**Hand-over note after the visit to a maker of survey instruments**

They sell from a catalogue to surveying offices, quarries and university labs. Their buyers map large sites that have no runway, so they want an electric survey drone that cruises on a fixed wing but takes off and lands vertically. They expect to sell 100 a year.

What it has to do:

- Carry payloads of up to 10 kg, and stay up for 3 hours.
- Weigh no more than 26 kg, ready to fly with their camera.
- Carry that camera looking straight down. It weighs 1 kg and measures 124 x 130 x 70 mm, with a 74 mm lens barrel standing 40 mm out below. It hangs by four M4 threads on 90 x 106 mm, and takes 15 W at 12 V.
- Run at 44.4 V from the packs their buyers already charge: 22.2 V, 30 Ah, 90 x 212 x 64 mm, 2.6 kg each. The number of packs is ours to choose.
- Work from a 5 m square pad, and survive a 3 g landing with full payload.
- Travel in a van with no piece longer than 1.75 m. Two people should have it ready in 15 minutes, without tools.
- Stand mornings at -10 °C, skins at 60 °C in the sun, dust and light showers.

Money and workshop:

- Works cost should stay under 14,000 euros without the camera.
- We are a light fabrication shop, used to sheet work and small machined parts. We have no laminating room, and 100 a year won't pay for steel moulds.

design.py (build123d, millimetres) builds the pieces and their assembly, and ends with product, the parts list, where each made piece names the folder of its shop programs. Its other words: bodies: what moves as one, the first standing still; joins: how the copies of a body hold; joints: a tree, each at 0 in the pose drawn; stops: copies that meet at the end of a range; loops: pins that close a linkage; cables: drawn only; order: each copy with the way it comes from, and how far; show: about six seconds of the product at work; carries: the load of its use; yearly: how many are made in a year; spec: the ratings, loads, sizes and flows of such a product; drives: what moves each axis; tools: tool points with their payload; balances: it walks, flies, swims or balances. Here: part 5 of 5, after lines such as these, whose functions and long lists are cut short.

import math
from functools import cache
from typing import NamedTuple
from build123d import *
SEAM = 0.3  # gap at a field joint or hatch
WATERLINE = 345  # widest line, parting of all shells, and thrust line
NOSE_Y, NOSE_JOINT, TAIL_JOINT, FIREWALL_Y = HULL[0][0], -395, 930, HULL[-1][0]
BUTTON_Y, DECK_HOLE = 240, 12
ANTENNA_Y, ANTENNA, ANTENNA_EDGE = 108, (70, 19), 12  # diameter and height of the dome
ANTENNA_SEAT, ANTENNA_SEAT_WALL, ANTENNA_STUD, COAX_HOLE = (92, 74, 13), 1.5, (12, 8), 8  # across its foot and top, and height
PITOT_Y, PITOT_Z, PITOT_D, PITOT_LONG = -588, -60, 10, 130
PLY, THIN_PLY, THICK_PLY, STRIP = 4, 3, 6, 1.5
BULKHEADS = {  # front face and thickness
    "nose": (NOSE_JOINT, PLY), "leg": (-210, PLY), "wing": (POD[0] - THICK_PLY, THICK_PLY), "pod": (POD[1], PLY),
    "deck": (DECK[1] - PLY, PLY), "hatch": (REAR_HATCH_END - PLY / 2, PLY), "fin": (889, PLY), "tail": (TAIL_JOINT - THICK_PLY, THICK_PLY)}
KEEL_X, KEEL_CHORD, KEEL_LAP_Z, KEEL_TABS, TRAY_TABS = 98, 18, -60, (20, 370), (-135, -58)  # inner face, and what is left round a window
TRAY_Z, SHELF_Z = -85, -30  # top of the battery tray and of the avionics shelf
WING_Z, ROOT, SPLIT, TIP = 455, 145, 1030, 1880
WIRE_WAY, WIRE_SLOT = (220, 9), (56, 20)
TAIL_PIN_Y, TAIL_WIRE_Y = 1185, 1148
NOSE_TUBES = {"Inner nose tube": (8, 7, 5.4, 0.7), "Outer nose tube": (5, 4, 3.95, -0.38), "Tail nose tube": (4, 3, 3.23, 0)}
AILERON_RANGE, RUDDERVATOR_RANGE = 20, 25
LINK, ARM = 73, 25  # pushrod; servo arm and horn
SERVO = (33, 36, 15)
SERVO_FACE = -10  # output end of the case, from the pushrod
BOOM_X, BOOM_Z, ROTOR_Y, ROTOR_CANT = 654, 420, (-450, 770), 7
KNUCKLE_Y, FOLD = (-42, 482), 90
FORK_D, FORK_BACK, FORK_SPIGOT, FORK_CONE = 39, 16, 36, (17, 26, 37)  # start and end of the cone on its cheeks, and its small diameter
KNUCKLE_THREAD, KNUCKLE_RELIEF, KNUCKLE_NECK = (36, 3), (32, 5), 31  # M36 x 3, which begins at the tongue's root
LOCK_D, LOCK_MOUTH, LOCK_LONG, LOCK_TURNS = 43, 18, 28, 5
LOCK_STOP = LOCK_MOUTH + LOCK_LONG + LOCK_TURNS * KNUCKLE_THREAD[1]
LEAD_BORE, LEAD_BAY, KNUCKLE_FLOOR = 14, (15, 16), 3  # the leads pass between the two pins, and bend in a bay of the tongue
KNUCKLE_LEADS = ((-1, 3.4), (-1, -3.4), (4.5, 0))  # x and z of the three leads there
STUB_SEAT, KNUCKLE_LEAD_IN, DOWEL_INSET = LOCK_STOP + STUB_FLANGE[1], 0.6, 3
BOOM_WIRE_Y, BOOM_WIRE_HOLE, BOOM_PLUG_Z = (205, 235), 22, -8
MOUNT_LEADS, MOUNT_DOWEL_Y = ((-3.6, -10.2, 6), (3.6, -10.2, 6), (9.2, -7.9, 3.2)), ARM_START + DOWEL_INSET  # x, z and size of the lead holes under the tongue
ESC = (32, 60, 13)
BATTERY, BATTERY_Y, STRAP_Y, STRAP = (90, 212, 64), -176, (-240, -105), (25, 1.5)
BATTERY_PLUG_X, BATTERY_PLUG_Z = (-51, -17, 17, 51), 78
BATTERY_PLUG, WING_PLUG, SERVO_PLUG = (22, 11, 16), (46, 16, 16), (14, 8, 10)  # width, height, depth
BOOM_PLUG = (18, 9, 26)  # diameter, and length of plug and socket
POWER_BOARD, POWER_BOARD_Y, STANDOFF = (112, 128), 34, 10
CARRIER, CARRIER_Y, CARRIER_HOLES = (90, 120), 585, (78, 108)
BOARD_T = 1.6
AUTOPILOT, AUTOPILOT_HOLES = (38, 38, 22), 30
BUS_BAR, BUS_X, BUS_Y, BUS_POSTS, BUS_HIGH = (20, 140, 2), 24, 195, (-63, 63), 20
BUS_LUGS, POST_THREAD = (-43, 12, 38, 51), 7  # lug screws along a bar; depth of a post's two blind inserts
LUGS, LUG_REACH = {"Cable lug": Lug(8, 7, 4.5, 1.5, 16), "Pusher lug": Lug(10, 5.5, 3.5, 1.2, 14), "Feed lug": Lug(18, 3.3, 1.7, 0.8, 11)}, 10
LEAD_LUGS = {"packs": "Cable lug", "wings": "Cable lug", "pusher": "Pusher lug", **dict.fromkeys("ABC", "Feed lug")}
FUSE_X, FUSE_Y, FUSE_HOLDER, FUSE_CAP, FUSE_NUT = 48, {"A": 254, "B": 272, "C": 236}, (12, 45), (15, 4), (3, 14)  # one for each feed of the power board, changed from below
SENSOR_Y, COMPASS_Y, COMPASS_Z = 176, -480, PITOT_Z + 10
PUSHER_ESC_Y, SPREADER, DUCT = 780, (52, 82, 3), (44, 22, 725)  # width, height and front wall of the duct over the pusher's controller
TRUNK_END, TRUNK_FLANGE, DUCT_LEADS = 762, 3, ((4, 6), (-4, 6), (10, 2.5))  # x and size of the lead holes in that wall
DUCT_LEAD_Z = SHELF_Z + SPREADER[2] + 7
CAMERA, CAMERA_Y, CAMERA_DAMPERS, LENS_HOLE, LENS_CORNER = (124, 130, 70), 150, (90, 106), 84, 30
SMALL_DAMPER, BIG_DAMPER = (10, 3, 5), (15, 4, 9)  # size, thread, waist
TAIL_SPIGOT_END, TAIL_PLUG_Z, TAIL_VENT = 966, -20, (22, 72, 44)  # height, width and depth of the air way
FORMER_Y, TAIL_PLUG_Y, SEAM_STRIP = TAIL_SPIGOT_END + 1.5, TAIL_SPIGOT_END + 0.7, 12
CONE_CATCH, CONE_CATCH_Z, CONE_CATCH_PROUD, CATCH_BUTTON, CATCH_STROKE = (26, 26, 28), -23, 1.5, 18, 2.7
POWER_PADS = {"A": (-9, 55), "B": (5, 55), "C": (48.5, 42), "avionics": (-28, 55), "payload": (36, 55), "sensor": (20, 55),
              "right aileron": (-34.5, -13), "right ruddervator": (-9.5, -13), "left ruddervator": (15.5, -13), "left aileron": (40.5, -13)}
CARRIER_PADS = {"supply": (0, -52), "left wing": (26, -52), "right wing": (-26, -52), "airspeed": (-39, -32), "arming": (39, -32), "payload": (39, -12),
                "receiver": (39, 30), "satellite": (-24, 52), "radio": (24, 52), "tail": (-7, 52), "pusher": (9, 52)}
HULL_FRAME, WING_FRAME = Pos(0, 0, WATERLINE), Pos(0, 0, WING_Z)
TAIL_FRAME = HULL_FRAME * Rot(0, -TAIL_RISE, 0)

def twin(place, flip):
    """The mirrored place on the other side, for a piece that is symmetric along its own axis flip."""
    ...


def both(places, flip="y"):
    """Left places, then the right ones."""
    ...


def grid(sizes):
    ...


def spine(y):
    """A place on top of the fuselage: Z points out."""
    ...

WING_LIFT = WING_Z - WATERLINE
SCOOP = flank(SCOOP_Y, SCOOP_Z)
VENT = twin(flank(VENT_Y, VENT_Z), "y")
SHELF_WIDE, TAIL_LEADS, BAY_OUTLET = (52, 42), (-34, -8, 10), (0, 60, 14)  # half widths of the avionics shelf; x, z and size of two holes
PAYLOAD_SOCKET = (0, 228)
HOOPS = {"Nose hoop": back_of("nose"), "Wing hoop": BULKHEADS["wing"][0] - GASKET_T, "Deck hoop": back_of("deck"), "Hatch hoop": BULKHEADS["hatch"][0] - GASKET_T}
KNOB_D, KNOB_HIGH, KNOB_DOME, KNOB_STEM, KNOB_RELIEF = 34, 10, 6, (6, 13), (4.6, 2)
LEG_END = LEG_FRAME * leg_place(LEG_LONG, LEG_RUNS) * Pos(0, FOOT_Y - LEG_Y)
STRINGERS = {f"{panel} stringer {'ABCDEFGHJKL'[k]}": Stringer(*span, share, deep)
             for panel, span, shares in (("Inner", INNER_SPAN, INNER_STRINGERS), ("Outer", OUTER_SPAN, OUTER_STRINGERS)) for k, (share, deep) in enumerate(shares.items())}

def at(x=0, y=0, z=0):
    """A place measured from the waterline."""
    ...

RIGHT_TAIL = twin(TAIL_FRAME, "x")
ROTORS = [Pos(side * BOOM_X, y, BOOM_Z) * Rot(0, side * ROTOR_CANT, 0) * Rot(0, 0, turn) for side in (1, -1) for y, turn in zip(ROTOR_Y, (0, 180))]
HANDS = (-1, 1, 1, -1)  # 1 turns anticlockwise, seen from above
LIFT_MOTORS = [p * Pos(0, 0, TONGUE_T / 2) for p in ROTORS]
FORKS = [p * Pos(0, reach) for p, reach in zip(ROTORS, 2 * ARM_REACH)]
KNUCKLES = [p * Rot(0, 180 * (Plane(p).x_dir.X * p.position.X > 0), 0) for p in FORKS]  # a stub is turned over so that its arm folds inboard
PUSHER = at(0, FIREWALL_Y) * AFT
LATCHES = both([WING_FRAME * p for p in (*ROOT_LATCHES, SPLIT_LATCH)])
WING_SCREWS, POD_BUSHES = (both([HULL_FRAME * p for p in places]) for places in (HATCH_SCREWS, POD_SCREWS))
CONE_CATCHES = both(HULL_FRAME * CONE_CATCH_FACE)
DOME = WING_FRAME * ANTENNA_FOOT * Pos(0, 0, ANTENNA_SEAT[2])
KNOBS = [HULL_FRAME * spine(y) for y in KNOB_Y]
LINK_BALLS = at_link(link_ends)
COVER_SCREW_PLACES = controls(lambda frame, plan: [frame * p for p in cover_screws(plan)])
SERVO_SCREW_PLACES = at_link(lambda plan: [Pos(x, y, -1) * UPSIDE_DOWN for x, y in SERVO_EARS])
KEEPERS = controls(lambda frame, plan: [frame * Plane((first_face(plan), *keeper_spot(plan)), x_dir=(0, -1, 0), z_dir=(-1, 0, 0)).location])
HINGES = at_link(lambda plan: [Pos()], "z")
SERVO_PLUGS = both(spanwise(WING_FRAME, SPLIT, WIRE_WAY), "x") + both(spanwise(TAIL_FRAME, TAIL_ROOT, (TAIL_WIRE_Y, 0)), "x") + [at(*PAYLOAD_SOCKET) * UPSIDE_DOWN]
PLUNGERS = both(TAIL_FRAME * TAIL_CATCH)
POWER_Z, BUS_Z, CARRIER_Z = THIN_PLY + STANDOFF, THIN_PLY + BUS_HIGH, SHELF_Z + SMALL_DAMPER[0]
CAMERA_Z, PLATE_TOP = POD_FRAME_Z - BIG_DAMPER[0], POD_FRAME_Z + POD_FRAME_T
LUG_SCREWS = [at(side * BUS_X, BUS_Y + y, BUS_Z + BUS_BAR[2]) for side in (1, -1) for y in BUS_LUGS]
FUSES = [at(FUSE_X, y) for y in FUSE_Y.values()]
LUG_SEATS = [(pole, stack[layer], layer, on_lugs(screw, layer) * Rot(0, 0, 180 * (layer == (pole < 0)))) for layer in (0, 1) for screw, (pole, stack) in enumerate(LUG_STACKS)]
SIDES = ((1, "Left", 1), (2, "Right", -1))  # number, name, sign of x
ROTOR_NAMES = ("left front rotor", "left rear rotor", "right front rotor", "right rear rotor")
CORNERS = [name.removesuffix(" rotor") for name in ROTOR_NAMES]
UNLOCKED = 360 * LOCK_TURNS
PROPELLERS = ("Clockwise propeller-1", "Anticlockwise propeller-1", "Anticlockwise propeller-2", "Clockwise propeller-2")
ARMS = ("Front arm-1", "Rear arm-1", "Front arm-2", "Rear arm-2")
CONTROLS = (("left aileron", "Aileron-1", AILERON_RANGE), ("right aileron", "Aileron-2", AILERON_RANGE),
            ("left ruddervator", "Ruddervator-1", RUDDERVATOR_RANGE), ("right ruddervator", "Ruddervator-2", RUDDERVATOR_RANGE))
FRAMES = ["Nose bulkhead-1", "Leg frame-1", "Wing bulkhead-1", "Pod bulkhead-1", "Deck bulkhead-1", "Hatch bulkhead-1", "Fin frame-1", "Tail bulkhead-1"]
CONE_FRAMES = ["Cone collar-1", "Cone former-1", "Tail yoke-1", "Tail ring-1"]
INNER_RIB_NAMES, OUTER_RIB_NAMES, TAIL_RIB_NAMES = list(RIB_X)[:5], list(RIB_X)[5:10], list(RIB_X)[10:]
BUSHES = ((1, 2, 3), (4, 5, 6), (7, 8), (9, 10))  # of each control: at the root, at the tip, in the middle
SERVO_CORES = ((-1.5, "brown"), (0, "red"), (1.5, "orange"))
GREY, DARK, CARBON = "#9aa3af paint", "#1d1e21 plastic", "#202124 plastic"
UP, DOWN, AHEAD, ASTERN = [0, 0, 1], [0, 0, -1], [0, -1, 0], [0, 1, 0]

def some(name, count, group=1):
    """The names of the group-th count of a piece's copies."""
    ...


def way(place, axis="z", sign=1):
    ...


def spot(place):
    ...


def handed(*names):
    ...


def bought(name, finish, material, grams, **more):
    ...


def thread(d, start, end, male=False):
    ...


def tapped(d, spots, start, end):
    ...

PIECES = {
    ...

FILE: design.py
    "Current sensor": bought("Hall current sensor 400 A, 5 V, output 0 to 3.3 V", "#2d5fa8 plastic", "PA6", 30),
    "Autopilot": bought("autopilot module with three inertial units and barometer, 5 V 2.5 W", "#33353a paint", "aluminium", 35, threads=tapped(3, grid((AUTOPILOT_HOLES,) * 2), 0, 6)),
    "Satellite receiver": bought("RTK and PPK satellite receiver 100 Hz, 5 V 1 W", "#33353a paint", "aluminium", 45),
    "Satellite antenna": bought("multiband satellite dome antenna 70, stud M12 x 1", "white plastic", "ABS", 60, threads=[thread(ANTENNA_STUD[0], (0, 0, 0), (0, 0, -ANTENNA_STUD[1]), True)]),
    "Compass": bought("three-axis compass module, 5 V", DARK, "ABS", 5),
    "Control receiver": bought("radio control receiver 2.4 GHz, 5 V", DARK, "ABS", 12),
    "Telemetry radio": bought("telemetry radio 900 MHz, 12 V 5 W", "black anodised aluminium", "aluminium", 55),
    "Radio antenna": bought("strip antenna 900 MHz", DARK, "ABS", 8),
    "Airspeed sensor": bought("differential pressure sensor, 5 V", DARK, "ABS", 10),
    "Pitot tube": bought("pitot-static tube 10 x 130", "aluminium", "aluminium", 18),
    "Bay vent": bought("membrane vent plug 12 mm", "#c9ccd1 plastic", "PA6", 2),
    "Arming button": bought("sealed push button 12 mm with ring lamp, 5 V", "#d5d9de plastic", "PC", 5),
    "Survey camera": bought("aerial survey camera 61 MP, 12 V 15 W", "#33353a paint", "aluminium", 1000, threads=tapped(BIG_DAMPER[1], grid(CAMERA_DAMPERS), 0, -10)),
    **{name: bought(f"silicone gel isolator {size} x {size} M{d}, stud and tapped hole, {rate} N/mm", "#3f7fc4 rubber", "steel and silicone", grams, threads=[thread(d, (0, 0, 0), (0, 0, -8), True), thread(d, (0, 0, size), (0, 0, size / 2))])
       for name, (size, d, _), rate, grams in (("Camera damper", BIG_DAMPER, 4, 6), ("Carrier damper", SMALL_DAMPER, 0.8, 2))},  # the camera rides at 20 Hz, the autopilot at 30
    **{name: {"bought": size} for size, names in {
        "ISO7380 M3x6": ("Power board screw", "Carrier screw", "Autopilot screw"), "ISO7380 M3x8": ("Firewall screw", "Shelf screw"), "ISO7380 M3x10": ("Link screw",),
        "ISO7380 M3x16": ("Propeller screw",), "ISO7380 M3x25": ("Pod screw", "Spreader screw"), "ISO7380 M4x8": ("Pusher screw", "Bus screw", "Cheek screw"), "ISO7380 M4x10": ("Nose screw", "Camera screw"),
        "ISO7380 M5x8": ("Lug screw",), "ISO7380 M5x12": ("Leg screw",), "ISO4762 M5x25": ("Front saddle bolt",), "ISO4762 M5x35": ("Rear saddle bolt",),
        "ISO10642 M4x12": ("Motor screw",), "TAPPING 2.2x6.5": ("Servo screw", "Cover screw", "Keeper screw"), "TAPPING 2.9x9.5": ("Latch screw", "Catch screw"), "TAPPING 3.5x16": ("Hanger screw",),
        "ROD M3x50": ("Pushrod",), "INSERT M3x4": ("Horn insert", "Firewall insert", "Cleat insert"), "INSERT M4x6": ("Nose insert",), "INSERT M5x8": ("Lug insert", "Saddle insert"), "INSERT M6x8": ("Insert M6",),
        "ISO10642 M3x8": ("Plate screw",), "CLINCH M5": ("Bus nut",), "ISO2338 3x32": ("Spar stop",), "ISO2338 2x14": ("Rear spar stop",), "ISO2338 3x4": ("Mount dowel", "Stub dowel", "Fork dowel"),
        "ISO2338 6x12": ("Knuckle pin",), "ISO4032 M3": ("Damper nut", "Pushrod nut"), "ISO7089 M8": ("Propeller washer",), "ISO7040 M8": ("Propeller nut",)}.items() for name in names}}
PIECES["Hatch knob"]["threads"] = [thread(KNOB_STEM[0], (0, 0, -KNOB_RELIEF[1]), (0, 0, -KNOB_STEM[1]), True)]
PIECES["Knuckle stub"]["threads"] = [thread(KNUCKLE_THREAD[0], (0, KNUCKLE_NECK, 0), (0, LOCK_STOP - KNUCKLE_RELIEF[1], 0), True)]
PIECES["Lock nut"]["threads"] = [thread(KNUCKLE_THREAD[0], (0, KNUCKLE_NECK, 0), (0, LOCK_MOUTH + LOCK_LONG, 0))]


def joined(how, *groups):
    """Each group joins its first copy to all that follow."""
    return [[first, other, how] for first, *others in groups for other in others]


def panel_stringers(panel, k, side=0):
    """The copies under the top (1) or bottom (-1) skin, or all."""
    return [f"{name}-{k}" for name, stringer in STRINGERS.items() if name.startswith(panel) and stringer.share * side >= 0]


def all_joins():
    # Glue is filled epoxy, toughened methacrylate on ASA, and elastic polyurethane from the pod frame to its shells and formers
    joins = joined(
        "glue", ["Longeron-1", *FRAMES, "Side plate-1", "Front gasket-1", "Rear gasket-1", "Front hatch lug-1", "Rear hatch lug-1", "Control receiver-1"],
        ["Longeron-2", *FRAMES, "Side plate-2", "Front gasket-2", "Rear gasket-2", "Front hatch lug-2", "Rear hatch lug-2", "Radio antenna-1"],
        *([f"Keel-{k}", f"Longeron-{k}", *FRAMES[1:4], "Battery tray-1", *some("Battery stop", 2), "Leg socket-1"] for k in (1, 2)),
        *([f"Rear sill-{k}", f"Longeron-{k}", f"{side} rear flank-1"] for k, side, _ in SIDES), *([f"{end} hatch-1", f"{end} rim-1"] for end in ("Front", "Rear")), ["Rear hatch-1", "Bay vent-1"],
        *([name, *some("Side plate", 2)] for name in ("Deck bulkhead-1", "Rear hull-1")), ["Air trunk-1", "Avionics shelf-1", "Rear hull-1"], *([name, "Tail bulkhead-1", "Rear hull-1"] for name in some("Cone catch case", 2)),
        ["Battery tray-1", *FRAMES[1:3], "Leg socket-1", *some("Battery stop", 2)], ["Leg frame-1", "Leg socket-1"],
        ["Avionics shelf-1", *FRAMES[4:], "Fin post-1", "Satellite receiver-1", "Telemetry radio-1", "Heat spreader-1"],
        ["Power shelf-1", "Current sensor-1", "Signal socket-5"],
        ["Wing bulkhead-1", "Side plate-1", "Side plate-2", "Front knob lug-1", *some("Battery socket", 4)], ["Pod bulkhead-1", "Side plate-1", "Side plate-2"],
        ["Deck bulkhead-1", "Rear knob lug-1"], ["Nose bulkhead-1", "Airspeed sensor-1"], ["Tail spigot-1", "Tail bulkhead-1", "Power socket-3"],
        *([f"{name}-1", name.replace("hoop", "bulkhead-1")] for name in HOOPS), ["Fin socket-1", "Fin frame-1", "Avionics shelf-1", "Rear hull-1", "Fin post-1"],
        ["Front hull-1", "Longeron-1", "Longeron-2", *FRAMES[:3], *some("Leg boot", 2)], ["Rear hull-1", "Longeron-1", "Longeron-2", *FRAMES[3:], "Fin-1", "Belly scoop-1", *handed("rear flank-1"), "Rear deck-1"],
        ["Wing shoulder-1", *FRAMES[2:5], "Side plate-1", "Side plate-2", *handed("front flank-1", "rear flank-1"), "Antenna seat-1", "Arming button-1"], ["Rear deck-1", *FRAMES[5:]],
        *([sleeve, "Side plate-1", "Side plate-2", *handed(f"{end} flank-1")] for sleeve, end in (("Main sleeve-1", "front"), ("Rear sleeve-1", "rear"))),
        ["Fin post-1", "Fin-1", "Fin shoe-1"], ["Nose bottom-1", "Nose ring-1", "Pitot boss-1", "Nose top-1"], ["Nose top-1", "Nose ring-1"], ["Pitot boss-1", "Pitot tube-1", "Compass-1"],
        ["Cone former-1", "Cone collar-1", "Power plug-3"], *([pin, *CONE_FRAMES[:2]] for pin in some("Tail pin", 2, 2)), ["Tail yoke-1", *some("Seam strip", 2)],
        ["Cone bottom-1", *CONE_FRAMES, *some("Seam strip", 2)], ["Cone top-1", *CONE_FRAMES, *some("Seam strip", 2), "Cone bottom-1", *handed("tail stub-1")],
        *([f"{side} pod shell-1", "Pod frame-1", "Front pod former-1", "Rear pod former-1", f"{side} scoop-1", "Lens bezel-1", f"Front pod hanger-{k}", f"Rear pod hanger-{k}"] for k, side, _ in SIDES),
        handed("pod shell-1"), ["Lens bezel-1", "Lens seal-1"],
        ["Pod frame-1", "Front pod former-1", "Rear pod former-1", *some("Front pod hanger", 2), *some("Rear pod hanger", 2)], ["Camera plate-1", "Signal plug-5"],
        *([arm, f"Motor mount-{k}", f"Knuckle fork-{k}"] for k, arm in enumerate(ARMS, 1)),
        *([surface, f"Horn-{k}", *some("Flap cap", 2, k)] for k, (_, surface, _) in enumerate(CONTROLS, 1)),
        *([f"Hinge keeper-{k}", surface.replace("-", " hinge rod-")] for k, (_, surface, _) in enumerate(CONTROLS, 1)))
    joins += joined("press", ["Nose ring-1", *some("Nose insert", 4)], ["Tail ring-1", *some("Firewall insert", 4)], ["Left tail stub-1", "Insert M6-3"], ["Right tail stub-1", "Insert M6-4"],
                    ["Front knob lug-1", "Insert M6-1"], ["Rear knob lug-1", "Insert M6-2"], *([f"Bus bar-{k}", *some("Bus nut", len(BUS_LUGS), k)] for k in (1, 2)),
                    *([f"{holder}-{k}", f"{held}-{k}"] for k in range(1, 5) for holder, held in (
                        ("Horn", "Horn insert"), ("Battery socket", "Battery plug"), ("Shelf cleat", "Cleat insert"), ("Motor mount", "Mount dowel"), ("Knuckle stub", "Stub dowel"), ("Knuckle fork", "Fork dowel"))),
                    *([f"Knuckle fork-{k}", *some("Knuckle pin", 2, k)] for k in range(1, 5)))
    joins += joined("snap", ["Firewall-1", "Grommet-1"])
    joins += joined("tie", *([strap, "Battery tray-1", *some("Battery", 2, 2)] for strap in some("Battery strap", 2)))
    joins += joined("rests", *([pack, "Battery tray-1"] for pack in some("Battery", 2)))
    for k, side, _ in SIDES:
        inner, outer, tail = ([f"{name}-{k}" for name in names] for names in (INNER_RIB_NAMES, OUTER_RIB_NAMES, TAIL_RIB_NAMES))
        seats, point = some("Latch seat", 3, k), f"{side} hard point-1"
        inner_nose, outer_nose, tail_nose = (f"{name}-{k}" for name in NOSE_TUBES)
        joins += joined(
            "glue", [f"{side} front flank-1", f"{side} rear flank-1", f"Power socket-{k}", "Wing bulkhead-1"], [f"{side} rear flank-1", *FRAMES[3:5]], [f"{side} tail stub-1", f"Signal socket-{k + 2}"], [f"{side} leg-1", f"Foot-{k}"],
            [f"{side} saddle-1", f"Boom sleeve-{k}", *some("Boom plug", 2, k)], [f"Boom sleeve-{k}", *some("Knuckle stub", 2, k)], [point, *some("Boom socket", 2, k)], [f"Side plate-{k}", *some("Shelf cleat", 2, k)],
            *([f"{side} {end} shoe-1", f"Keel-{k}", f"Longeron-{k}", f"{side} {end} flank-1"] for end in ("front", "rear")), *zip((f"Front pod hanger-{k}", f"Rear pod hanger-{k}"), some("Pod bush", 2, k)),
            [f"Main spar-{k}", inner[0], f"Spar stop-{k}"], [f"Rear spar-{k}", inner[0], f"Rear spar stop-{k}"],
            [inner[0], f"Power plug-{k}", *seats[:2]], [inner[-1], f"Signal socket-{k}", f"Catch seat-{k}"], [outer[0], f"Signal plug-{k}", seats[2]],
            *([strip, *inner[1:-1]] for strip in (*panel_stringers("Inner", k), inner_nose)), *([strip, *outer[1:]] for strip in (*panel_stringers("Outer", k), outer_nose)), [tail_nose, *tail[1:]],
            [f"{side} inner bottom skin-1", *inner, inner_nose, *panel_stringers("Inner", k, -1)],
            [f"{side} inner top skin-1", *inner, point, inner_nose, *panel_stringers("Inner", k, 1), f"{side} inner bottom skin-1"],
            [f"Outer joiner-{k}", *outer[:2], f"Spar bush-{k}"], [f"Outer pin-{k}", *outer[:2]], [f"Outer spar-{k}", f"Spar bush-{k}"],
            [f"{side} outer bottom skin-1", *outer, outer_nose, *panel_stringers("Outer", k, -1), f"Wing cove spar-{k}", f"{side} wing servo frame-1", f"{side} wing tip-1"],
            [f"Wing cove spar-{k}", *outer[2:]], [f"{side} outer top skin-1", *outer, outer_nose, *panel_stringers("Outer", k, 1), f"Wing cove spar-{k}", f"{side} outer bottom skin-1", f"{side} wing tip-1"],
            [f"Tail spar-{k}", *tail[:2]], [f"Tail pin-{k}", *tail[:2]], [tail[0], f"Signal plug-{k + 2}"],
            [f"{side} tail bottom skin-1", *tail, tail_nose, f"Tail cove spar-{k}", f"{side} tail servo frame-1", f"Tail tip-{k}"],
            [f"{side} tail top skin-1", *tail, tail_nose, f"Tail cove spar-{k}", f"{side} tail bottom skin-1", f"Tail tip-{k}"],
            *([seat_of, f"Hinge bush-{n}"] for seat_of, n in zip((outer[1], f"{side} wing tip-1", outer[3], tail[0], f"Tail tip-{k}"), BUSHES[k - 1] + BUSHES[k + 1])))
        holders = [f"Front hatch lug-{k}", f"Rear hatch lug-{k}", f"{side} front shoe-1", f"{side} rear shoe-1"]
        joins += joined("press", [point, *some("Saddle insert", 4, k)], *zip(holders, some("Lug insert", 2, k) + some("Lug insert", 2, k + 2)))
    return joins


def put(names, direction=None, travel=40):
    return {"put": [names] if isinstance(names, str) else names, **({"from": direction, "travel": travel} if direction else {})}


def aside(name, steps, direction, travel):
    """Builds a group on the bench, then brings it in."""
    return [{"group": name, "steps": steps}, put("@" + name, direction, travel)]


def with_insert(holder, insert, place, direction, travel=60):
    return aside(holder[:-2].lower() + holder[-2:], [put(holder), put(insert, way(place), 12)], direction, travel)


def motor_unit(name, k):
    return [f"{name} stator-{k}", f"{name} winding-{k}", *some(f"{name} bearing", 2, k), f"{name} bell-{k}"]


def control_steps(k, cover):
    """Surface, servo and linkage of the k-th control, on its closed panel."""
    (name, surface, _), ball = CONTROLS[k - 1], LINK_BALLS[2 * k - 2]
    below, rod_name = way(SERVO_SCREW_PLACES[2 * k - 2]), surface.replace("-", " hinge rod-")
    ends, inboard, outboard = list(zip(some("Link eye", 2, k), some("Link ball", 2, k))), way(HINGES[k - 1], "x", -1), way(HINGES[k - 1], "x")
    return [
        *(put(f"Hinge bush-{n}", direction, 6) for n, direction in zip(BUSHES[k - 1], (outboard, inboard, inboard))),
        *aside(name, [put(f"Horn-{k}"), put(f"Horn insert-{k}", way(ball), 10), put(surface, [-v for v in below], 20),
                      *(put(cap_name, direction, 5) for cap_name, direction in zip(some("Flap cap", 2, k), (inboard, outboard)))], ASTERN, 80),
        *aside(name + " rod", [put(rod_name), put(f"Hinge keeper-{k}", inboard, 10)], inboard, 900), put(f"Keeper screw-{k}", way(KEEPERS[k - 1]), 10),
        put([f"Servo case-{k}", f"Servo output-{k}"], below, 40), put(some("Servo screw", 2, k), below, 30), put(cover, below, 40),
        *(put(screw, way(place), 12) for screw, place in zip(some("Cover screw", 4, k), COVER_SCREW_PLACES[4 * k - 4:])),
        *aside(name + " pushrod", [put(list(ends[0])), put(f"Pushrod-{k}", way(ball, "x"), 15), put(some("Pushrod nut", 2, k), way(ball, "x"), 45),
                                   put(list(ends[1]), way(ball, "x"), 15)], way(ball), 15),
        put(some("Link screw", 2, k), way(ball), 14)]


def arm_steps(k):
    """The stub is bonded in, its nut run on, and the finished arm pinned to it."""
    place, name = ROTORS[k - 1], CORNERS[k - 1]
    above, below, out = way(place), way(place, sign=-1), way(place, "y", -1)
    arm = [put(ARMS[k - 1]), *aside(name + " fork", [put(f"Knuckle fork-{k}"), put(f"Fork dowel-{k}", way(place, "x"), 8)], way(place, "y"), 50),
           *aside(name + " mount", [put(f"Motor mount-{k}"), put(f"Mount dowel-{k}", way(place, "x"), 8)], out, 60), put(motor_unit("Lift", k), above), put(some("Motor screw", 4, k), below, 20),
           put(f"Speed controller-{k}", below, 20), put(f"Motor pod-{k}", below, 70), put(some("Pod screw", 2, k), below, 30)]
    return [*aside(name + " stub", [put(f"Knuckle stub-{k}"), put(f"Stub dowel-{k}", way(KNUCKLES[k - 1], "x"), 8)], out, 45), put(f"Lock nut-{k}", out, 65),
            *aside(name + " arm", arm, out, 45), *(put(pin, direction, 15) for pin, direction in zip(some("Knuckle pin", 2, k), (above, below)))]


def latch_steps(k):
    """A latch is screwed down with its bail over the hook."""
    place = LATCHES[k - 1]
    return [{"put": [f"Latch base-{k}", f"Latch lever-{k}", f"Latch bail-{k}"], "path": [way(place, "x", 2.5), way(place, "z", 30)]}, put(some("Latch screw", 2, k), way(place), 25)]


def catch_steps(k):
    return [put(f"Catch-{k}", way(LATCHES[k - 1]), 20), put(some("Catch screw", 2, k), way(LATCHES[k - 1]), 20)]


def stringer_steps(panel, k):
    return [put(f"{name}-{k}", [round(v, 6) for v in stringer.outward], 12) for name, stringer in STRINGERS.items() if name.startswith(panel)] + [put(f"{panel} nose tube-{k}", AHEAD, 15)]


def wing_steps(k, side, sign):
    out, inward, point = [sign, 0, 0], [-sign, 0, 0], f"{side} hard point-1"
    inner = [
        put(f"Root rib-{k}"), put([f"Main spar-{k}", f"Rear spar-{k}"], out, 10),
        put(f"Inner rib A-{k}", out, 750), put(f"Inner rib B-{k}", out, 600), *aside(point[:-2].lower(), [put(point), put(some("Saddle insert", 4, k), DOWN, 15)], out, 430),
        put(f"Inner rib C-{k}", out, 200), put([f"Spar stop-{k}", f"Rear spar stop-{k}"], AHEAD, 35), put(some("Boom socket", 2, k), UP, 45),
        *stringer_steps("Inner", k), put(f"End rib-{k}", out, 10), put(some("Latch seat", 3, k)[:2], UP), put(f"Catch seat-{k}", DOWN),
        put(f"Power plug-{k}", inward, 20), put(f"Signal socket-{k}", out, 15), put(f"{side} inner bottom skin-1", DOWN), put(f"{side} inner top skin-1", UP, 60), *catch_steps(3 * k),
        *aside(f"{side.lower()} saddle", [put(f"{side} saddle-1"), put(f"Boom sleeve-{k}", AHEAD, 450), put(some("Boom plug", 2, k), UP, 15)], DOWN, 30),
        put(some("Front saddle bolt", 2, k) + some("Rear saddle bolt", 2, k), DOWN),
        *arm_steps(2 * k - 1), *arm_steps(2 * k)]
    outer = [
        put(f"Split rib-{k}"), put([f"Outer joiner-{k}", f"Outer pin-{k}"], inward, 260), put(f"Aileron rib-{k}", out, 200), put(f"Outer rib A-{k}", out, 20),
        put(f"Spar bush-{k}", out, 130), put(f"Outer spar-{k}", out, 130), put(f"Hinge rib-{k}", out, 420), put(f"Outer rib B-{k}", out, 210), put(f"Wing cove spar-{k}", ASTERN, 90),
        *stringer_steps("Outer", k), put(f"Latch seat-{3 * k}", DOWN), put(f"Signal plug-{k}", inward, 15),
        *aside(f"{side.lower()} outer bottom", [put(f"{side} outer bottom skin-1"), put(f"{side} wing servo frame-1", UP)], DOWN, 40),
        put(f"{side} outer top skin-1", UP, 60), put(f"{side} wing tip-1", out, 25), *control_steps(k, f"{side} wing servo cover-1")]
    return [*aside(f"{side.lower()} inner wing", inner, out, 280), *latch_steps(3 * k - 2), *latch_steps(3 * k - 1), *aside(f"{side.lower()} outer wing", outer, out, 220), *latch_steps(3 * k)]


def tail_steps(k, side):
    frame = (TAIL_FRAME, RIGHT_TAIL)[k - 1]
    out, inward, above, below = way(frame, "x", 3 - 2 * k), way(frame, "x", 2 * k - 3), way(frame), way(frame, sign=-1)
    panel = [
        put(f"Tail root rib-{k}"), put([f"Tail spar-{k}", f"Tail pin-{k}"], out, 90), put(f"Tail rib A-{k}", out, 370), put(f"Tail rib B-{k}", out, 170), put(f"Tail cove spar-{k}", ASTERN, 90),
        *stringer_steps("Tail", k), put(f"Signal plug-{k + 2}", inward, 15), put(f"{side} tail bottom skin-1", below), put(f"{side} tail servo frame-1", above), put(f"{side} tail top skin-1", above),
        put(f"Tail tip-{k}", out, 20), *control_steps(k + 2, f"{side} tail servo cover-1")]
    return [*aside(f"{side.lower()} tail panel", panel, out, 90), put(f"Tail catch-{k}", below, 20)]


def screw_steps(name, places):
    return [put(f"{name}-{k}", way(place), 25) for k, place in enumerate(places, 1)]


def all_steps():
    left, right = [1, 0, 0], [-1, 0, 0]
    centre = [put(some("Side plate", 2)),
              *(step for k in range(1, 5) for step in aside(f"cleat {k}", [put(f"Shelf cleat-{k}"), put(f"Cleat insert-{k}", DOWN, 8)], right if k < 3 else left, 10)),
              put(FRAMES[3], ASTERN, 310), put(FRAMES[4], ASTERN, 240)]
    kinds = [LEAD_LUGS[lead_name] for _, lead_name, _, _ in LUG_SEATS]
    lugs = [f"{kind}-{kinds[:k].count(kind) + 1}" for k, kind in enumerate(kinds)]
    bars = [put("Current sensor-1"), *aside("plus bar", [put("Bus bar-1"), put(some("Bus nut", len(BUS_LUGS)), DOWN, 5)], ASTERN, 70)]
    shelf = [put("Power shelf-1"), put(some("Standoff", 6) + some("Bus post", 4), UP, 10), put(some("Power board screw", 6) + some("Bus screw", 4) + ["Signal socket-5"], DOWN, 20),
             *aside("sensor", bars, UP, 40), *aside("minus bar", [put("Bus bar-2"), put(some("Bus nut", len(BUS_LUGS), 2), DOWN, 5)], UP, 20), put("Power board-1", UP, 20),
             put(some("Power board screw", 6, 2) + some("Bus screw", 4, 2), UP, 20), put(some("Fuse holder", len(FUSES)), DOWN, 50), put(some("Fuse holder nut", len(FUSES)), UP, 50),
             put(lugs[:len(LUG_SCREWS)], UP, 20), put(lugs[len(LUG_SCREWS):], UP, 20), put(some("Lug screw", len(LUG_SCREWS)), UP, 25)]
    steps = [
        put("Longeron-1"), put(FRAMES[:3] + FRAMES[5:], right, 80), *aside("centre section", centre, right, 80), put("Longeron-2", right, 100), put("Battery tray-1", UP, 250), put(some("Battery stop", 2), UP, 130), put("Leg socket-1", DOWN, 60),
        put(some("Keel", 2), UP, 220), put(some("Cheek screw", 4), left, 12), put(some("Cheek screw", 4, 2), right, 12),
        {"put": ["Avionics shelf-1"], "path": [[0, -505, 0], [0, 0, -150]]}, put(["Fin socket-1", "Air trunk-1"], DOWN, 70),
        *(put(f"Rear sill-{k}", [sign, 0, 0], 20) for k, _, sign in SIDES),
        *(step for k, side, _ in SIDES for n, end in enumerate(("front", "rear")) for step in with_insert(f"{side} {end} shoe-1", f"Lug insert-{2 * k + 3 + n}", POD_BUSHES[2 * k - 2 + n], UP, 100)), put(some("Battery socket", 4), AHEAD, 20),
        put(some("Carrier damper", 4) + ["Satellite receiver-1", "Telemetry radio-1", "Heat spreader-1", "Control receiver-1", "Radio antenna-1"], UP, 170),
        put(some("Damper nut", 4), DOWN, 10), *aside("carrier", [put("Carrier board-1"), put("Autopilot-1", UP, 10), put(some("Autopilot screw", 4), DOWN, 10)], UP, 170),
        put("Speed controller-5", UP, 150), put("Duct-1", UP, 130), put(some("Carrier screw", 4) + some("Spreader screw", 2), UP, 20), put("Airspeed sensor-1", AHEAD, 20),
        put([f"{name}-1" for name in HOOPS], UP, 20), put(some("Front gasket", 2) + some("Rear gasket", 2), UP, 20),
        *with_insert("Front knob lug-1", "Insert M6-1", KNOBS[0], AHEAD), *with_insert("Rear knob lug-1", "Insert M6-2", KNOBS[1], ASTERN),
        *(step for k, _, _ in SIDES for n, end in enumerate(("Front", "Rear")) for step in with_insert(f"{end} hatch lug-{k}", f"Lug insert-{2 * k - 1 + n}", WING_SCREWS[2 * k - 2 + n], UP)),
        *aside("tail spigot", [put("Tail spigot-1"), put("Power socket-3", ASTERN, 20)], ASTERN, 20),
        put(["Front hull-1", "Rear hull-1"], DOWN, 150), put("Rear deck-1", UP, 170), *(put([f"Cone catch case-{k}", f"Cone catch button-{k}"], way(place), 35) for k, place in enumerate(CONE_CATCHES, 1)),
        put(["Main sleeve-1", "Rear sleeve-1"], [1, 0, 0], 300), put("Fin post-1", DOWN, 60), put("Fin-1", DOWN, 290), put("Fin shoe-1", DOWN, 20), put("Belly scoop-1", DOWN, 20),
        *aside("power shelf", shelf, DOWN, 190), put(some("Shelf screw", 4), DOWN, 15)]
    for k, side, sign in SIDES:
        steps += [*(put(f"{side} {end} flank-1", [sign, 0, 0], 120) for end in ("front", "rear")), put(f"Power socket-{k}", [sign, 0, 0], 20), *catch_steps(3 * k - 2), *catch_steps(3 * k - 1),
                  *aside(f"{side.lower()} leg", [put(f"{side} leg-1"), {"put": [f"Leg boot-{k}"], "along": f"{side} leg-1"}, put(f"Foot-{k}", way(both(LEG_END)[k - 1], "x"), 25)], [sign, 0, 0], 110)]
    antenna = [put("Antenna seat-1"), put("Satellite antenna-1", UP, 15), put("Antenna nut-1", DOWN, 20)]
    steps += [put("Wing shoulder-1", UP, 70), put("Arming button-1", way(spine(BUTTON_Y)), 20), *aside("antenna", antenna, UP, 20)]
    steps += [put(some("Leg screw", 4), UP, 20), *aside("nose", [put("Nose bottom-1"), put(["Pitot boss-1", "Nose ring-1"], UP, 110), put("Compass-1", UP, 70),
                                                                put("Nose top-1", UP, 100), put(some("Nose insert", 4), ASTERN, 10), put("Pitot tube-1", AHEAD, 130)], AHEAD, 40),
              put(some("Nose screw", 4), ASTERN, 15), put(["Main joiner-1", "Rear joiner-1"], [1, 0, 0], 560)]
    for k, side, sign in SIDES:
        steps += wing_steps(k, side, sign)
    pusher = [put("Firewall-1"), put("Grommet-1", ASTERN, 10), put(motor_unit("Pusher", 1), ASTERN), put(some("Pusher screw", 4), AHEAD, 15)]
    formers = [put("Tail yoke-1"), put("Seam strip-1", left, 10), put("Seam strip-2", right, 10), put("Cone former-1", AHEAD, 10), put("Cone collar-1", AHEAD, 10), put(some("Tail pin", 2, 2), AHEAD, 70)]
    cone = [put("Cone bottom-1"), *aside("cone frame", formers, UP, 80), put("Tail ring-1", UP, 80), put("Cone top-1", UP, 80), put(some("Firewall insert", 4), ASTERN, 10), put("Power plug-3", AHEAD, 60),
            *(step for k, side, _ in SIDES for step in (put(f"{side} tail stub-1", way(SERVO_PLUGS[k + 1]), 60), put(f"Insert M6-{k + 2}", way(PLUNGERS[k - 1]), 12),
                                                        put(f"Signal socket-{k + 2}", way(SERVO_PLUGS[k + 1]), 15))),
            *aside("pusher", pusher, ASTERN, 20), put(some("Firewall screw", 4), ASTERN, 15)]
    pushed = {f"Cone catch button-{k}": way(place, sign=-CATCH_STROKE) for k, place in enumerate(CONE_CATCHES, 1)}
    steps += [{"group": "tail cone", "steps": cone}, {**put("@tail cone", ASTERN, 80), "aside": pushed}, *tail_steps(1, "Left"), *tail_steps(2, "Right")]
    camera = [put("Survey camera-1"), put(some("Camera damper", 4), UP, 12), put("Camera plate-1", UP, 10), put(some("Camera screw", 4), UP, 12), put("Signal plug-5", UP, 15)]
    pod = [put("Pod frame-1"), put(some("Front pod hanger", 2) + some("Rear pod hanger", 2), UP, 20), put(some("Hanger screw", 4), DOWN, 20), put(["Front pod former-1", "Rear pod former-1"], DOWN, 20),
           put("Left pod shell-1", left, 150), put("Right pod shell-1", right, 150), put("Left scoop-1", way(SCOOP), 20), put("Right scoop-1", way(twin(SCOOP, "y")), 20), *screw_steps("Pod bush", POD_BUSHES),
           put("Lens bezel-1", UP, 210), put("Lens seal-1", UP, 210), *aside("camera", camera, UP, 220), put(some("Plate screw", 4), UP, 15)]
    steps += [*aside("payload pod", pod, DOWN, 140), *screw_steps("Pod wing screw", POD_BUSHES), put(some("Battery", 2), UP, 250), put(some("Battery", 2, 2), UP, 190),
              {"put": some("Battery strap", 2), "in_place": "tied"}, {"put": some("Battery plug", 4), "path": [[0, -45, 0], [0, 0, 130]]},
              *(step for end in ("Front", "Rear") for step in aside(f"{end.lower()} hatch", [put(f"{end} hatch-1"), put(f"{end} rim-1", DOWN, 160)], UP, 170)), put("Bay vent-1", way(VENT), 20), *screw_steps("Wing screw", WING_SCREWS),
              *(put(f"Hatch knob-{k}", way(place), 20) for k, place in enumerate(KNOBS, 1))]
    for k, place in enumerate(ROTORS, 1):
        steps += [put(PROPELLERS[k - 1], way(place), 20), put(some("Propeller screw", 4, k), way(place), 20)]
    return steps + [put(name, ASTERN) for name in ("Pusher propeller-1", "Propeller washer-1", "Propeller nut-1")]


def cable(d, colour, *corners, body="airframe"):
    """A lead through corners (points or places), bent round each at a little over three diameters."""
    points = [c.position if isinstance(c, Location) else at(*c).position for c in corners]
    through = [(points[0], (points[1] - points[0]).normalized())]
    for before, corner, after in zip(points, points[1:], points[2:]):
        coming, going = (corner - before).normalized(), (after - corner).normalized()
        reach = max(3.1 * d * math.tan(math.radians(coming.get_angle(going)) / 2), d)
        through += [(corner - coming * reach, coming), (corner + going * reach, going)]
    through.append((points[-1], (points[-1] - points[-2]).normalized()))
    return {"d": d, "finish": f"{colour} rubber", "through": [[body, [round(v, 2) for v in p], [round(v, 4) for v in w]] for p, w in through]}

def all_cables():
    power = {name: (x, POWER_BOARD_Y + y) for name, (x, y) in POWER_PADS.items()}
    pads = {name: (x, CARRIER_Y + y) for name, (x, y) in CARRIER_PADS.items()}
    on_power, on_carrier, wing = POWER_Z + BOARD_T, CARRIER_Z + BOARD_T, WING_LIFT + WIRE_WAY[1]
    poles, front, plug_back = ((1, "red"), (-1, "black")), BATTERY_Y - BATTERY[1] / 2, BULKHEADS["wing"][0] - 2 - SEAM - BATTERY_PLUG[2]
    socket_back, root_back, tail_back = BULKHEADS["wing"][0] - 2 + BATTERY_PLUG[2], ROOT - WING_PLUG[2], TAIL_PLUG_Y + SEAM + WING_PLUG[2]

    def from_carrier(name, high, d, *corners):
        return cable(d, "grey", (*pads[name], on_carrier), (*pads[name], high), *corners)

    def in_lugs(pole, name):
        """The mouths of the lugs that a bar has for a kind of lead, the inner one first."""
        mouth = Pos(LUG_REACH, 0, LUGS[LEAD_LUGS[name]].high)
        return [tuple((HULL_FRAME.inverse() * place * mouth).position) for *seat_of, _, place in LUG_SEATS if seat_of == [pole, name]]

    def to_tail(z):
        """Through the hatch bulkhead to the tail socket."""
        x = TAIL_LEADS[0]
        return (x, 730, TAIL_LEADS[1] + z), (x, 870, TAIL_LEADS[1] + z), (-17, 925, TAIL_PLUG_Z + z), (-17, TAIL_SPIGOT_END - WING_PLUG[2], TAIL_PLUG_Z + z)

    def supply_and_data(name, top):
        """Two twisted pairs to a unit aft of the carrier."""
        x, y = pads[name]
        return [cable(2.2, colour, (x + across, y, on_carrier), (x + across, y, 5), (x + across, 680, 5), (x + across, 680, top)) for across, colour in ((-1.2, "red"), (1.2, "grey"))]

    leads = []
    for x in BATTERY_PLUG_X:
        z, loop = (TRAY_Z + BATTERY[2] / 2, front - 45) if abs(x) < 30 else (TRAY_Z + 1.5 * BATTERY[2], front - 25)
        leads += [cable(6.5, colour, (x + 4.5 * pole, front, z), (x + 4.5 * pole, loop, z), (x + 4.5 * pole, loop, BATTERY_PLUG_Z), (x + 4.5 * pole, plug_back, BATTERY_PLUG_Z)) for pole, colour in poles]
    for k in (0, 1):  # two strings of two packs
        a, b = BATTERY_PLUG_X[k] + 4.5, BATTERY_PLUG_X[k + 2] - 4.5
        leads.append(cable(6.5, "blue", (a, socket_back, BATTERY_PLUG_Z), (a, 0, BATTERY_PLUG_Z), (a, 25 + 12 * k, 100 + 10 * k), (b, 25 + 12 * k, 100 + 10 * k), (b, 0, BATTERY_PLUG_Z), (b, socket_back, BATTERY_PLUG_Z)))
    for pole, colour in poles:
        for x, end in zip(BATTERY_PLUG_X[2:], in_lugs(pole, "packs")):
            x = pole * (x + 4.5)
            leads.append(cable(6.5, colour, (x, socket_back, BATTERY_PLUG_Z), (x, 30, BATTERY_PLUG_Z), (*end[:2], BATTERY_PLUG_Z), end))
        for sign, start in zip((-pole, pole), in_lugs(pole, "wings")):
            leads.append(cable(6.5, colour, start, (*start[:2], wing), (sign * root_back, start[1], wing)))
        start = in_lugs(pole, "pusher")[0]
        leads.append(cable(5.5, colour, start, (*start[:2], 66), (4 * pole, start[1] + 24, 66), (4 * pole, 655, 55), (4 * pole, 710, DUCT_LEAD_Z), (4 * pole, PUSHER_ESC_Y - ESC[1] / 2, DUCT_LEAD_Z)))
        for k, (feed, fuse_y) in enumerate(FUSE_Y.items()):
            start, pad, over, lane = in_lugs(pole, feed)[0], (power[feed][0] + 2.5 * pole, power[feed][1]), 54 + 3 * k, 64 + 3 * k
            if pole > 0:
                leads.append(cable(2.5, colour, start, (*start[:2], over), (FUSE_X - 3, fuse_y, over), (FUSE_X - 3, fuse_y, FUSE_HOLDER[1])))
                start = FUSE_X + 3, fuse_y, FUSE_HOLDER[1]
            leads.append(cable(2.5, colour, start, (*start[:2], lane), (pole * 60, start[1] - 16, lane), (pole * 60, 125, lane), (*pad, lane), (*pad, on_power)))
    for k, side, sign in SIDES:
        leads.append(from_carrier(f"{side.lower()} wing", 86, 4, (sign * 42, WIRE_WAY[0], 86), (sign * 42, WIRE_WAY[0], wing), (sign * root_back, WIRE_WAY[0], wing)))
        aileron, ruddervator = (power[f"{side.lower()} {surface}"] for surface in ("aileron", "ruddervator"))
        leads.append(cable(3, "orange", (*aileron, on_power), (*aileron, 44), (sign * 52, 120, 44), (sign * 52, WIRE_WAY[0], 44), (sign * 52, WIRE_WAY[0], wing - 4), (sign * root_back, WIRE_WAY[0], wing - 4)))
        leads.append(cable(3, "orange", (*ruddervator, on_power), (*ruddervator, 46), (-57, 120, 46 + 2 * sign), (-57, 470, 46 + 2 * sign), *to_tail(3.2 * sign)))
        plug = sign * (ROOT + SEAM + WING_PLUG[2])
        for rotor, fork, corner, y in zip(ROTORS[2 * k - 2:], FORKS[2 * k - 2:], CORNERS[2 * k - 2:], BOOM_WIRE_Y):
            turn, boom_plug = Plane(rotor).x_dir.X > 0, WING_LIFT + BOOM_PLUG_Z - SEAM - BOOM_PLUG[1]
            for (d, colour, across, along, lift), (hole_x, hole_z, _), (x, z) in zip(((5.5, "red", -4, -3, 0), (5.5, "black", 4, 3, 0), (2.5, "grey", 0, 0, 6)), MOUNT_LEADS, KNUCKLE_LEADS):
                drop = sign * BOOM_X + across * (1 if turn else -1), y
                leads.append(cable(d, colour, (plug, y + along, wing + lift), (sign * (BOOM_X - BOOM_PLUG[0] / 2), y + along, wing + lift)))
                fixed = cable(d, colour, (*drop, boom_plug), (*drop, BOOM_Z - WATERLINE - lift), fork * Pos(x, STUB_SEAT, z), fork * Pos(x, LEAD_BAY[1] + 2, z))
                folding = cable(d, colour, fork * Pos(x, -FORK_BACK, z), fork * Pos(x, -FORK_BACK - FORK_SPIGOT, z), rotor * Pos(hole_x, 110, hole_z), rotor * Pos(hole_x, ESC[1] / 2, hole_z), body=corner + " arm")
                leads.append({**fixed, "through": fixed["through"] + folding["through"]})
        for y, colour in SERVO_CORES:
            x, socket = sign * (16 + y), Pos(0, y) * SERVO_PLUGS[k + 1]
            leads.append(cable(1.5, colour, (plug, WIRE_WAY[0] + y, wing), (sign * (SPLIT - SERVO_PLUG[2]), WIRE_WAY[0] + y, wing)))
            leads.append(cable(1.5, colour, (x, tail_back, TAIL_PLUG_Z), (x, TAIL_WIRE_Y + y, TAIL_PLUG_Z), socket * Pos(0, 0, -62), socket * Pos(0, 0, -SERVO_PLUG[2])))
    for plug, line in zip(SERVO_PLUGS, HINGES):
        leads += [cable(1.5, colour, Pos(0, y) * plug * Pos(0, 0, SEAM + SERVO_PLUG[2]), line * Pos(SERVO_FACE - SERVO[0], y - LINK)) for y, colour in SERVO_CORES]
    for n, colour in enumerate(("red", "yellow", "blue")):  # phases
        x, z = 5.6 * (n - 1), TAIL_PLUG_Z
        start, end = 6.7 * n - 14, 6.7 * n + 7
        turn = ((start, -ESC[1] / 2, -13), (start, -52, -13), (end, -52, 6.5), (end, -math.sqrt(21.5**2 - end**2), 6.5))
        leads += [cable(4.5, colour, *(rotor * Pos(*corner) for corner in turn), body=name + " arm") for rotor, name in zip(ROTORS, CORNERS)]
        leads.append(cable(5.5, colour, (x, PUSHER_ESC_Y + ESC[1] / 2, z), (x, TAIL_SPIGOT_END - WING_PLUG[2], z)))
        leads.append(cable(5.5, colour, (x, tail_back, z), (x, 1200, z), (x, 1270, -32), (x, FIREWALL_Y + 9, -24.3)))
    socket_x, socket_y = PAYLOAD_SOCKET
    return leads + [
        from_carrier("supply", 30, 4, (-52, 470, 34), (-52, 125, 34), (*power["avionics"], 34), (*power["avionics"], on_power)),
        cable(2.5, "grey", (BUS_X, SENSOR_Y, THIN_PLY + 32), (BUS_X, SENSOR_Y, 48), (*power["sensor"], 48), (*power["sensor"], on_power)),
        cable(3, "grey", (*power["payload"], on_power), (*power["payload"], 60), (socket_x - 3, 130, 60), (socket_x - 3, socket_y, 60), (socket_x - 3, socket_y, SERVO_PLUG[2])),
        from_carrier("payload", 48, 3, (socket_x + 3, 300, 48), (socket_x + 3, socket_y, 48), (socket_x + 3, socket_y, SERVO_PLUG[2])),
        cable(4, "grey", (socket_x, socket_y, -SEAM - SERVO_PLUG[2]), (socket_x, socket_y, CAMERA_Z - 20), (socket_x, CAMERA_Y + CAMERA[1] / 2, CAMERA_Z - 20)),
        from_carrier("airspeed", 52, 2.5, (-62, 400, 52), (-62, -52, 40), (2.5 - KEEL_X, -52, 36), (2.5 - KEEL_X, -300, 36), (0, -370, 30), (0, NOSE_JOINT - 7, 30), (0, NOSE_JOINT - 7, -10)),
        cable(2.5, "grey", (8, NOSE_JOINT - 7, -10), (8, NOSE_JOINT - 7, 5), (0, COMPASS_Y, 5), (0, COMPASS_Y, COMPASS_Z + 6)),
        from_carrier("arming", 78, 2.5, (0, BUTTON_Y, 78), HULL_FRAME * spine(BUTTON_Y) * Pos(0, 0, -13)),
        from_carrier("receiver", 24, 2.5, (55, 510, 24), (80, 455, 24), (80, 455, 10)),
        *supply_and_data("satellite", SHELF_Z + 14), *supply_and_data("radio", SHELF_Z + 15),
        from_carrier("pusher", 10, 2, (9, 700, 10), (9, 700, DUCT_LEAD_Z), (DUCT_LEADS[2][0], PUSHER_ESC_Y - ESC[1] / 2, DUCT_LEAD_Z)),
        from_carrier("tail", 18, 3, (-15, 690, 18), *to_tail(0)),
        cable(2, "brown", DOME * Pos(0, 0, -ANTENNA_STUD[1]), (0, ANTENNA_Y, 144), (-16, 140, 144), (-16, 320, 136), (-16, 418, 66), (-38, 654, 66), (-38, 654, SHELF_Z + 7), (-38, 664, SHELF_Z + 7)),
        cable(2, "brown", (31, 731, SHELF_Z + 6), (31, 741, SHELF_Z + 6), (31, 741, 20), (-78, 690, 20), (-83, 660, 2.5), (-83, 645, 2.5)),
        *(cable(3.5, "white", (x, PITOT_Y + PITOT_LONG, PITOT_Z), (x, -446, PITOT_Z), (3 * x, -420, -22), (3 * x, NOSE_JOINT - 12, -22)) for x in (-2, 2))]


def control_joints(k):
    (name, _, reach), line, ball = CONTROLS[k - 1], HINGES[k - 1], LINK_BALLS[2 * k - 2]
    common = {"type": "hinge", "axis": way(line, "x", -1 if k % 2 else 1)}  # plus lowers the trailing edge
    return [{"name": name, "on": "airframe", "moves": name, "at": spot(line), "range": [-reach, reach], **common},
            {"name": name + " servo", "on": "airframe", "moves": name + " servo", "at": spot(line * Pos(SERVO_FACE, -LINK)), "range": [-reach, reach], **common},
            {"name": name + " pushrod", "on": name + " servo", "moves": name + " pushrod", "at": spot(ball), **common}]


def arm_joints(k):
    name, place = CORNERS[k - 1], KNUCKLES[k - 1]
    return [{"name": name + " lock", "type": "screw", "on": "airframe", "moves": name + " lock", "at": spot(place * Pos(0, LOCK_MOUTH + LOCK_LONG / 2)), "axis": way(place, "y"),
             "pitch": KNUCKLE_THREAD[1], "range": [0, UNLOCKED]},
            {"name": name + " fold", "type": "hinge", "on": "airframe", "moves": name + " arm", "at": spot(place), "axis": way(place), "range": [0, FOLD],
             "after": {name + " lock": UNLOCKED}, "holds_by": [f"Lock nut-{k}", f"Knuckle fork-{k}"]}]


def arm_stops(k):
    name, (stub, fork, nut) = CORNERS[k - 1], (f"{piece}-{k}" for piece in ("Knuckle stub", "Knuckle fork", "Lock nut"))
    return [{"joint": f"{name} {joint}", "at": end, "between": meet} for joint, end, meet in (("fold", 0, [fork, stub]), ("fold", FOLD, [fork, stub]), ("lock", 0, [nut, fork]), ("lock", UNLOCKED, [nut, stub]))]


def arm_copies(k):
    return [ARMS[k - 1], *(f"{name}-{k}" for name in ("Knuckle fork", "Fork dowel", "Motor mount", "Mount dowel", "Motor pod", "Speed controller")),
            *some("Knuckle pin", 2, k), *some("Pod screw", 2, k), *some("Motor screw", 4, k), *motor_unit("Lift", k)[:-1]]


def flight(lift, cruise, roll=0, pitch=0):
    """Turns made by the lift rotors and the pusher, and the controls in degrees."""
    return {**{name: 360 * lift for name in ROTOR_NAMES}, "pusher": 360 * cruise, "left aileron servo": roll, "right aileron servo": -roll, "left ruddervator servo": pitch, "right ruddervator servo": pitch}


product = {
    "name": "VTOL fixed-wing survey drone",
    "yearly": 100,
    "pieces": PIECES,
    # Hatches, pod, wing and tail panels and the tail cone come off by their screws, latches and catches, and have no joints of their own
    "bodies": {
        "airframe": ["Longeron-1"],
        **{f"{name} {body}": parts for k, name in enumerate(CORNERS, 1) for body, parts in (("arm", arm_copies(k)), ("lock", [f"Lock nut-{k}"]))},
        **{name: [f"Lift bell-{k}", PROPELLERS[k - 1], *some("Propeller screw", 4, k)] for k, name in enumerate(ROTOR_NAMES, 1)},
        "pusher": ["Pusher bell-1", "Pusher propeller-1", "Propeller washer-1", "Propeller nut-1"],
        **{body: parts for k, (name, surface, _) in enumerate(CONTROLS, 1) for body, parts in (
            (name, [surface, *some("Flap cap", 2, k), f"Horn-{k}", f"Horn insert-{k}", f"Link ball-{2 * k}", f"Link screw-{2 * k}"]),
            (name + " servo", [f"Servo output-{k}", f"Link ball-{2 * k - 1}", f"Link screw-{2 * k - 1}"]),
            (name + " pushrod", [f"Pushrod-{k}", *some("Link eye", 2, k), *some("Pushrod nut", 2, k)]))}},
    # Screws in metal take medium threadlocker, which is not listed
    "joins": all_joins(),
    "joints": [
        *(joint for k in range(1, 5) for joint in arm_joints(k)),
        *({"name": name, "type": "hinge", "on": corner + " arm", "moves": name, "at": spot(place * Pos(0, 0, 15)), "axis": way(place, sign=hand)}
          for name, corner, place, hand in zip(ROTOR_NAMES, CORNERS, LIFT_MOTORS, HANDS)),
        {"name": "pusher", "type": "hinge", "on": "airframe", "moves": "pusher", "at": spot(PUSHER * Pos(0, 0, 25)), "axis": ASTERN},  # this way round its nut tightens
        *(joint for k in range(1, 5) for joint in control_joints(k))],
    "stops": [stop for k in range(1, 5) for stop in arm_stops(k)],
    "loops": [{"between": [name + " pushrod", name], "at": spot(LINK_BALLS[2 * k + 1]), "axis": way(LINK_BALLS[2 * k + 1])} for k, (name, _, _) in enumerate(CONTROLS)],
    "drives": [
        *({"joint": name, "by": [f"Lift stator-{k}", f"Lift bell-{k}"], "rated": 3.3, "peak": 5, "speed": 28800} for k, name in enumerate(ROTOR_NAMES, 1)),
        {"joint": "pusher", "by": ["Pusher stator-1", "Pusher bell-1"], "rated": 2.2, "peak": 4.1, "speed": 36000},
        *({"joint": name + " servo", "by": [f"Servo case-{k}", f"Servo output-{k}"], "rated": 0.8, "peak": 2.4, "speed": 400} for k, (name, _, _) in enumerate(CONTROLS, 1))],
    "tools": [{"on": "Pod frame-1", "at": spot(at(0, CAMERA_Y, CAMERA_Z - CAMERA[2] / 2)), "payload_kg": 10}],
    "balances": True,
    "carries": [{"on": ["Pod frame-1"], "newtons": 100}],
    # Rails:
    #   44.4 V, 90 to 145 A in hover and 280 A briefly: four fused packs, two strings of two, through anti-spark plugs and 8 AWG to the bus bars and the current sensor.
    #     From the bars 8 AWG to each root plug, then 10 AWG by a boom plug and through the knuckle to each lift controller (70 A peak); 10 AWG to the pusher's controller (70 A peak);
    #     Three 18 AWG feeds to the power board, each through its own 5 A fuse beside the plus bar, share no plane or capacitor:
    #     A has one 5 V rail and the right servos (1.8 A), B the other and the left servos (1.8 A), C the 12 V (1.1 A).
    #   5.3 V, 2 A, twice: power board to the carrier, where diodes join them to 4.9 to 5.1 V for autopilot, receivers, airspeed sensor and compass; the arming button hangs on the autopilot's 3.3 V pins.
    #   7.4 V, 5 A, four times: each servo (3.2 A stalled) has a current-limited converter of its own, and its own orange pair and 5 A contacts in the root or tail plug.
    #   12 V, 3 A: power board through a 3 A fuse to the payload socket and, by the carrier, to the radio.
    # Each motor has three phase leads (12 AWG, the pusher 10) from its own controller, which senses and brakes it electrically; there are no encoders.
    # At 4,800 rpm a lift rotor gives 145 N for 4.8 N m: together twice the empty weight, and 1.5 times the weight with the full payload, which hovers on 3.26 N m.
    # The pusher takes 1.7 N m in loaded cruise, and 3 N m (50 A, 1.9 kW) standing at 6,000 rpm, which is 85% of its motor's no-load speed; its controller's limit of 69 A gives 4.1 N m.
    # The grey leads take each controller's and servo's pulse from the carrier. The arming button and the radio's kill command stop these pulses; the battery plugs isolate everything.
    # Leads are crimped in lugs of their own gauge that are bolted to the bus bars, sleeved where they pass metal and tied to the frame; sleeves and ties are left out
    "cables": all_cables(),
    "order": all_steps(),
    "show": [
        {"move": flight(0, 0, AILERON_RANGE, -RUDDERVATOR_RANGE), "seconds": 0.6}, {"move": flight(0, 0, -AILERON_RANGE, RUDDERVATOR_RANGE), "seconds": 0.8},
        {"move": flight(4, 0), "seconds": 1.8, "steady": True}, {"move": flight(7.25, 3, 0, -8), "seconds": 1.5, "steady": True},
        {"move": flight(7.25, 6, 15, -15), "seconds": 1, "steady": True}, {"move": flight(9, 7.5), "seconds": 1, "steady": True},
        {"move": {name + " lock": UNLOCKED for name in CORNERS}, "seconds": 0.6}, {"move": {name + " fold": FOLD for name in CORNERS}, "seconds": 1.2}],
    "spec": {"size": [4200, 1990, 745], "grams": 26000, "volts": 44.4, "run_hours": 3},
}
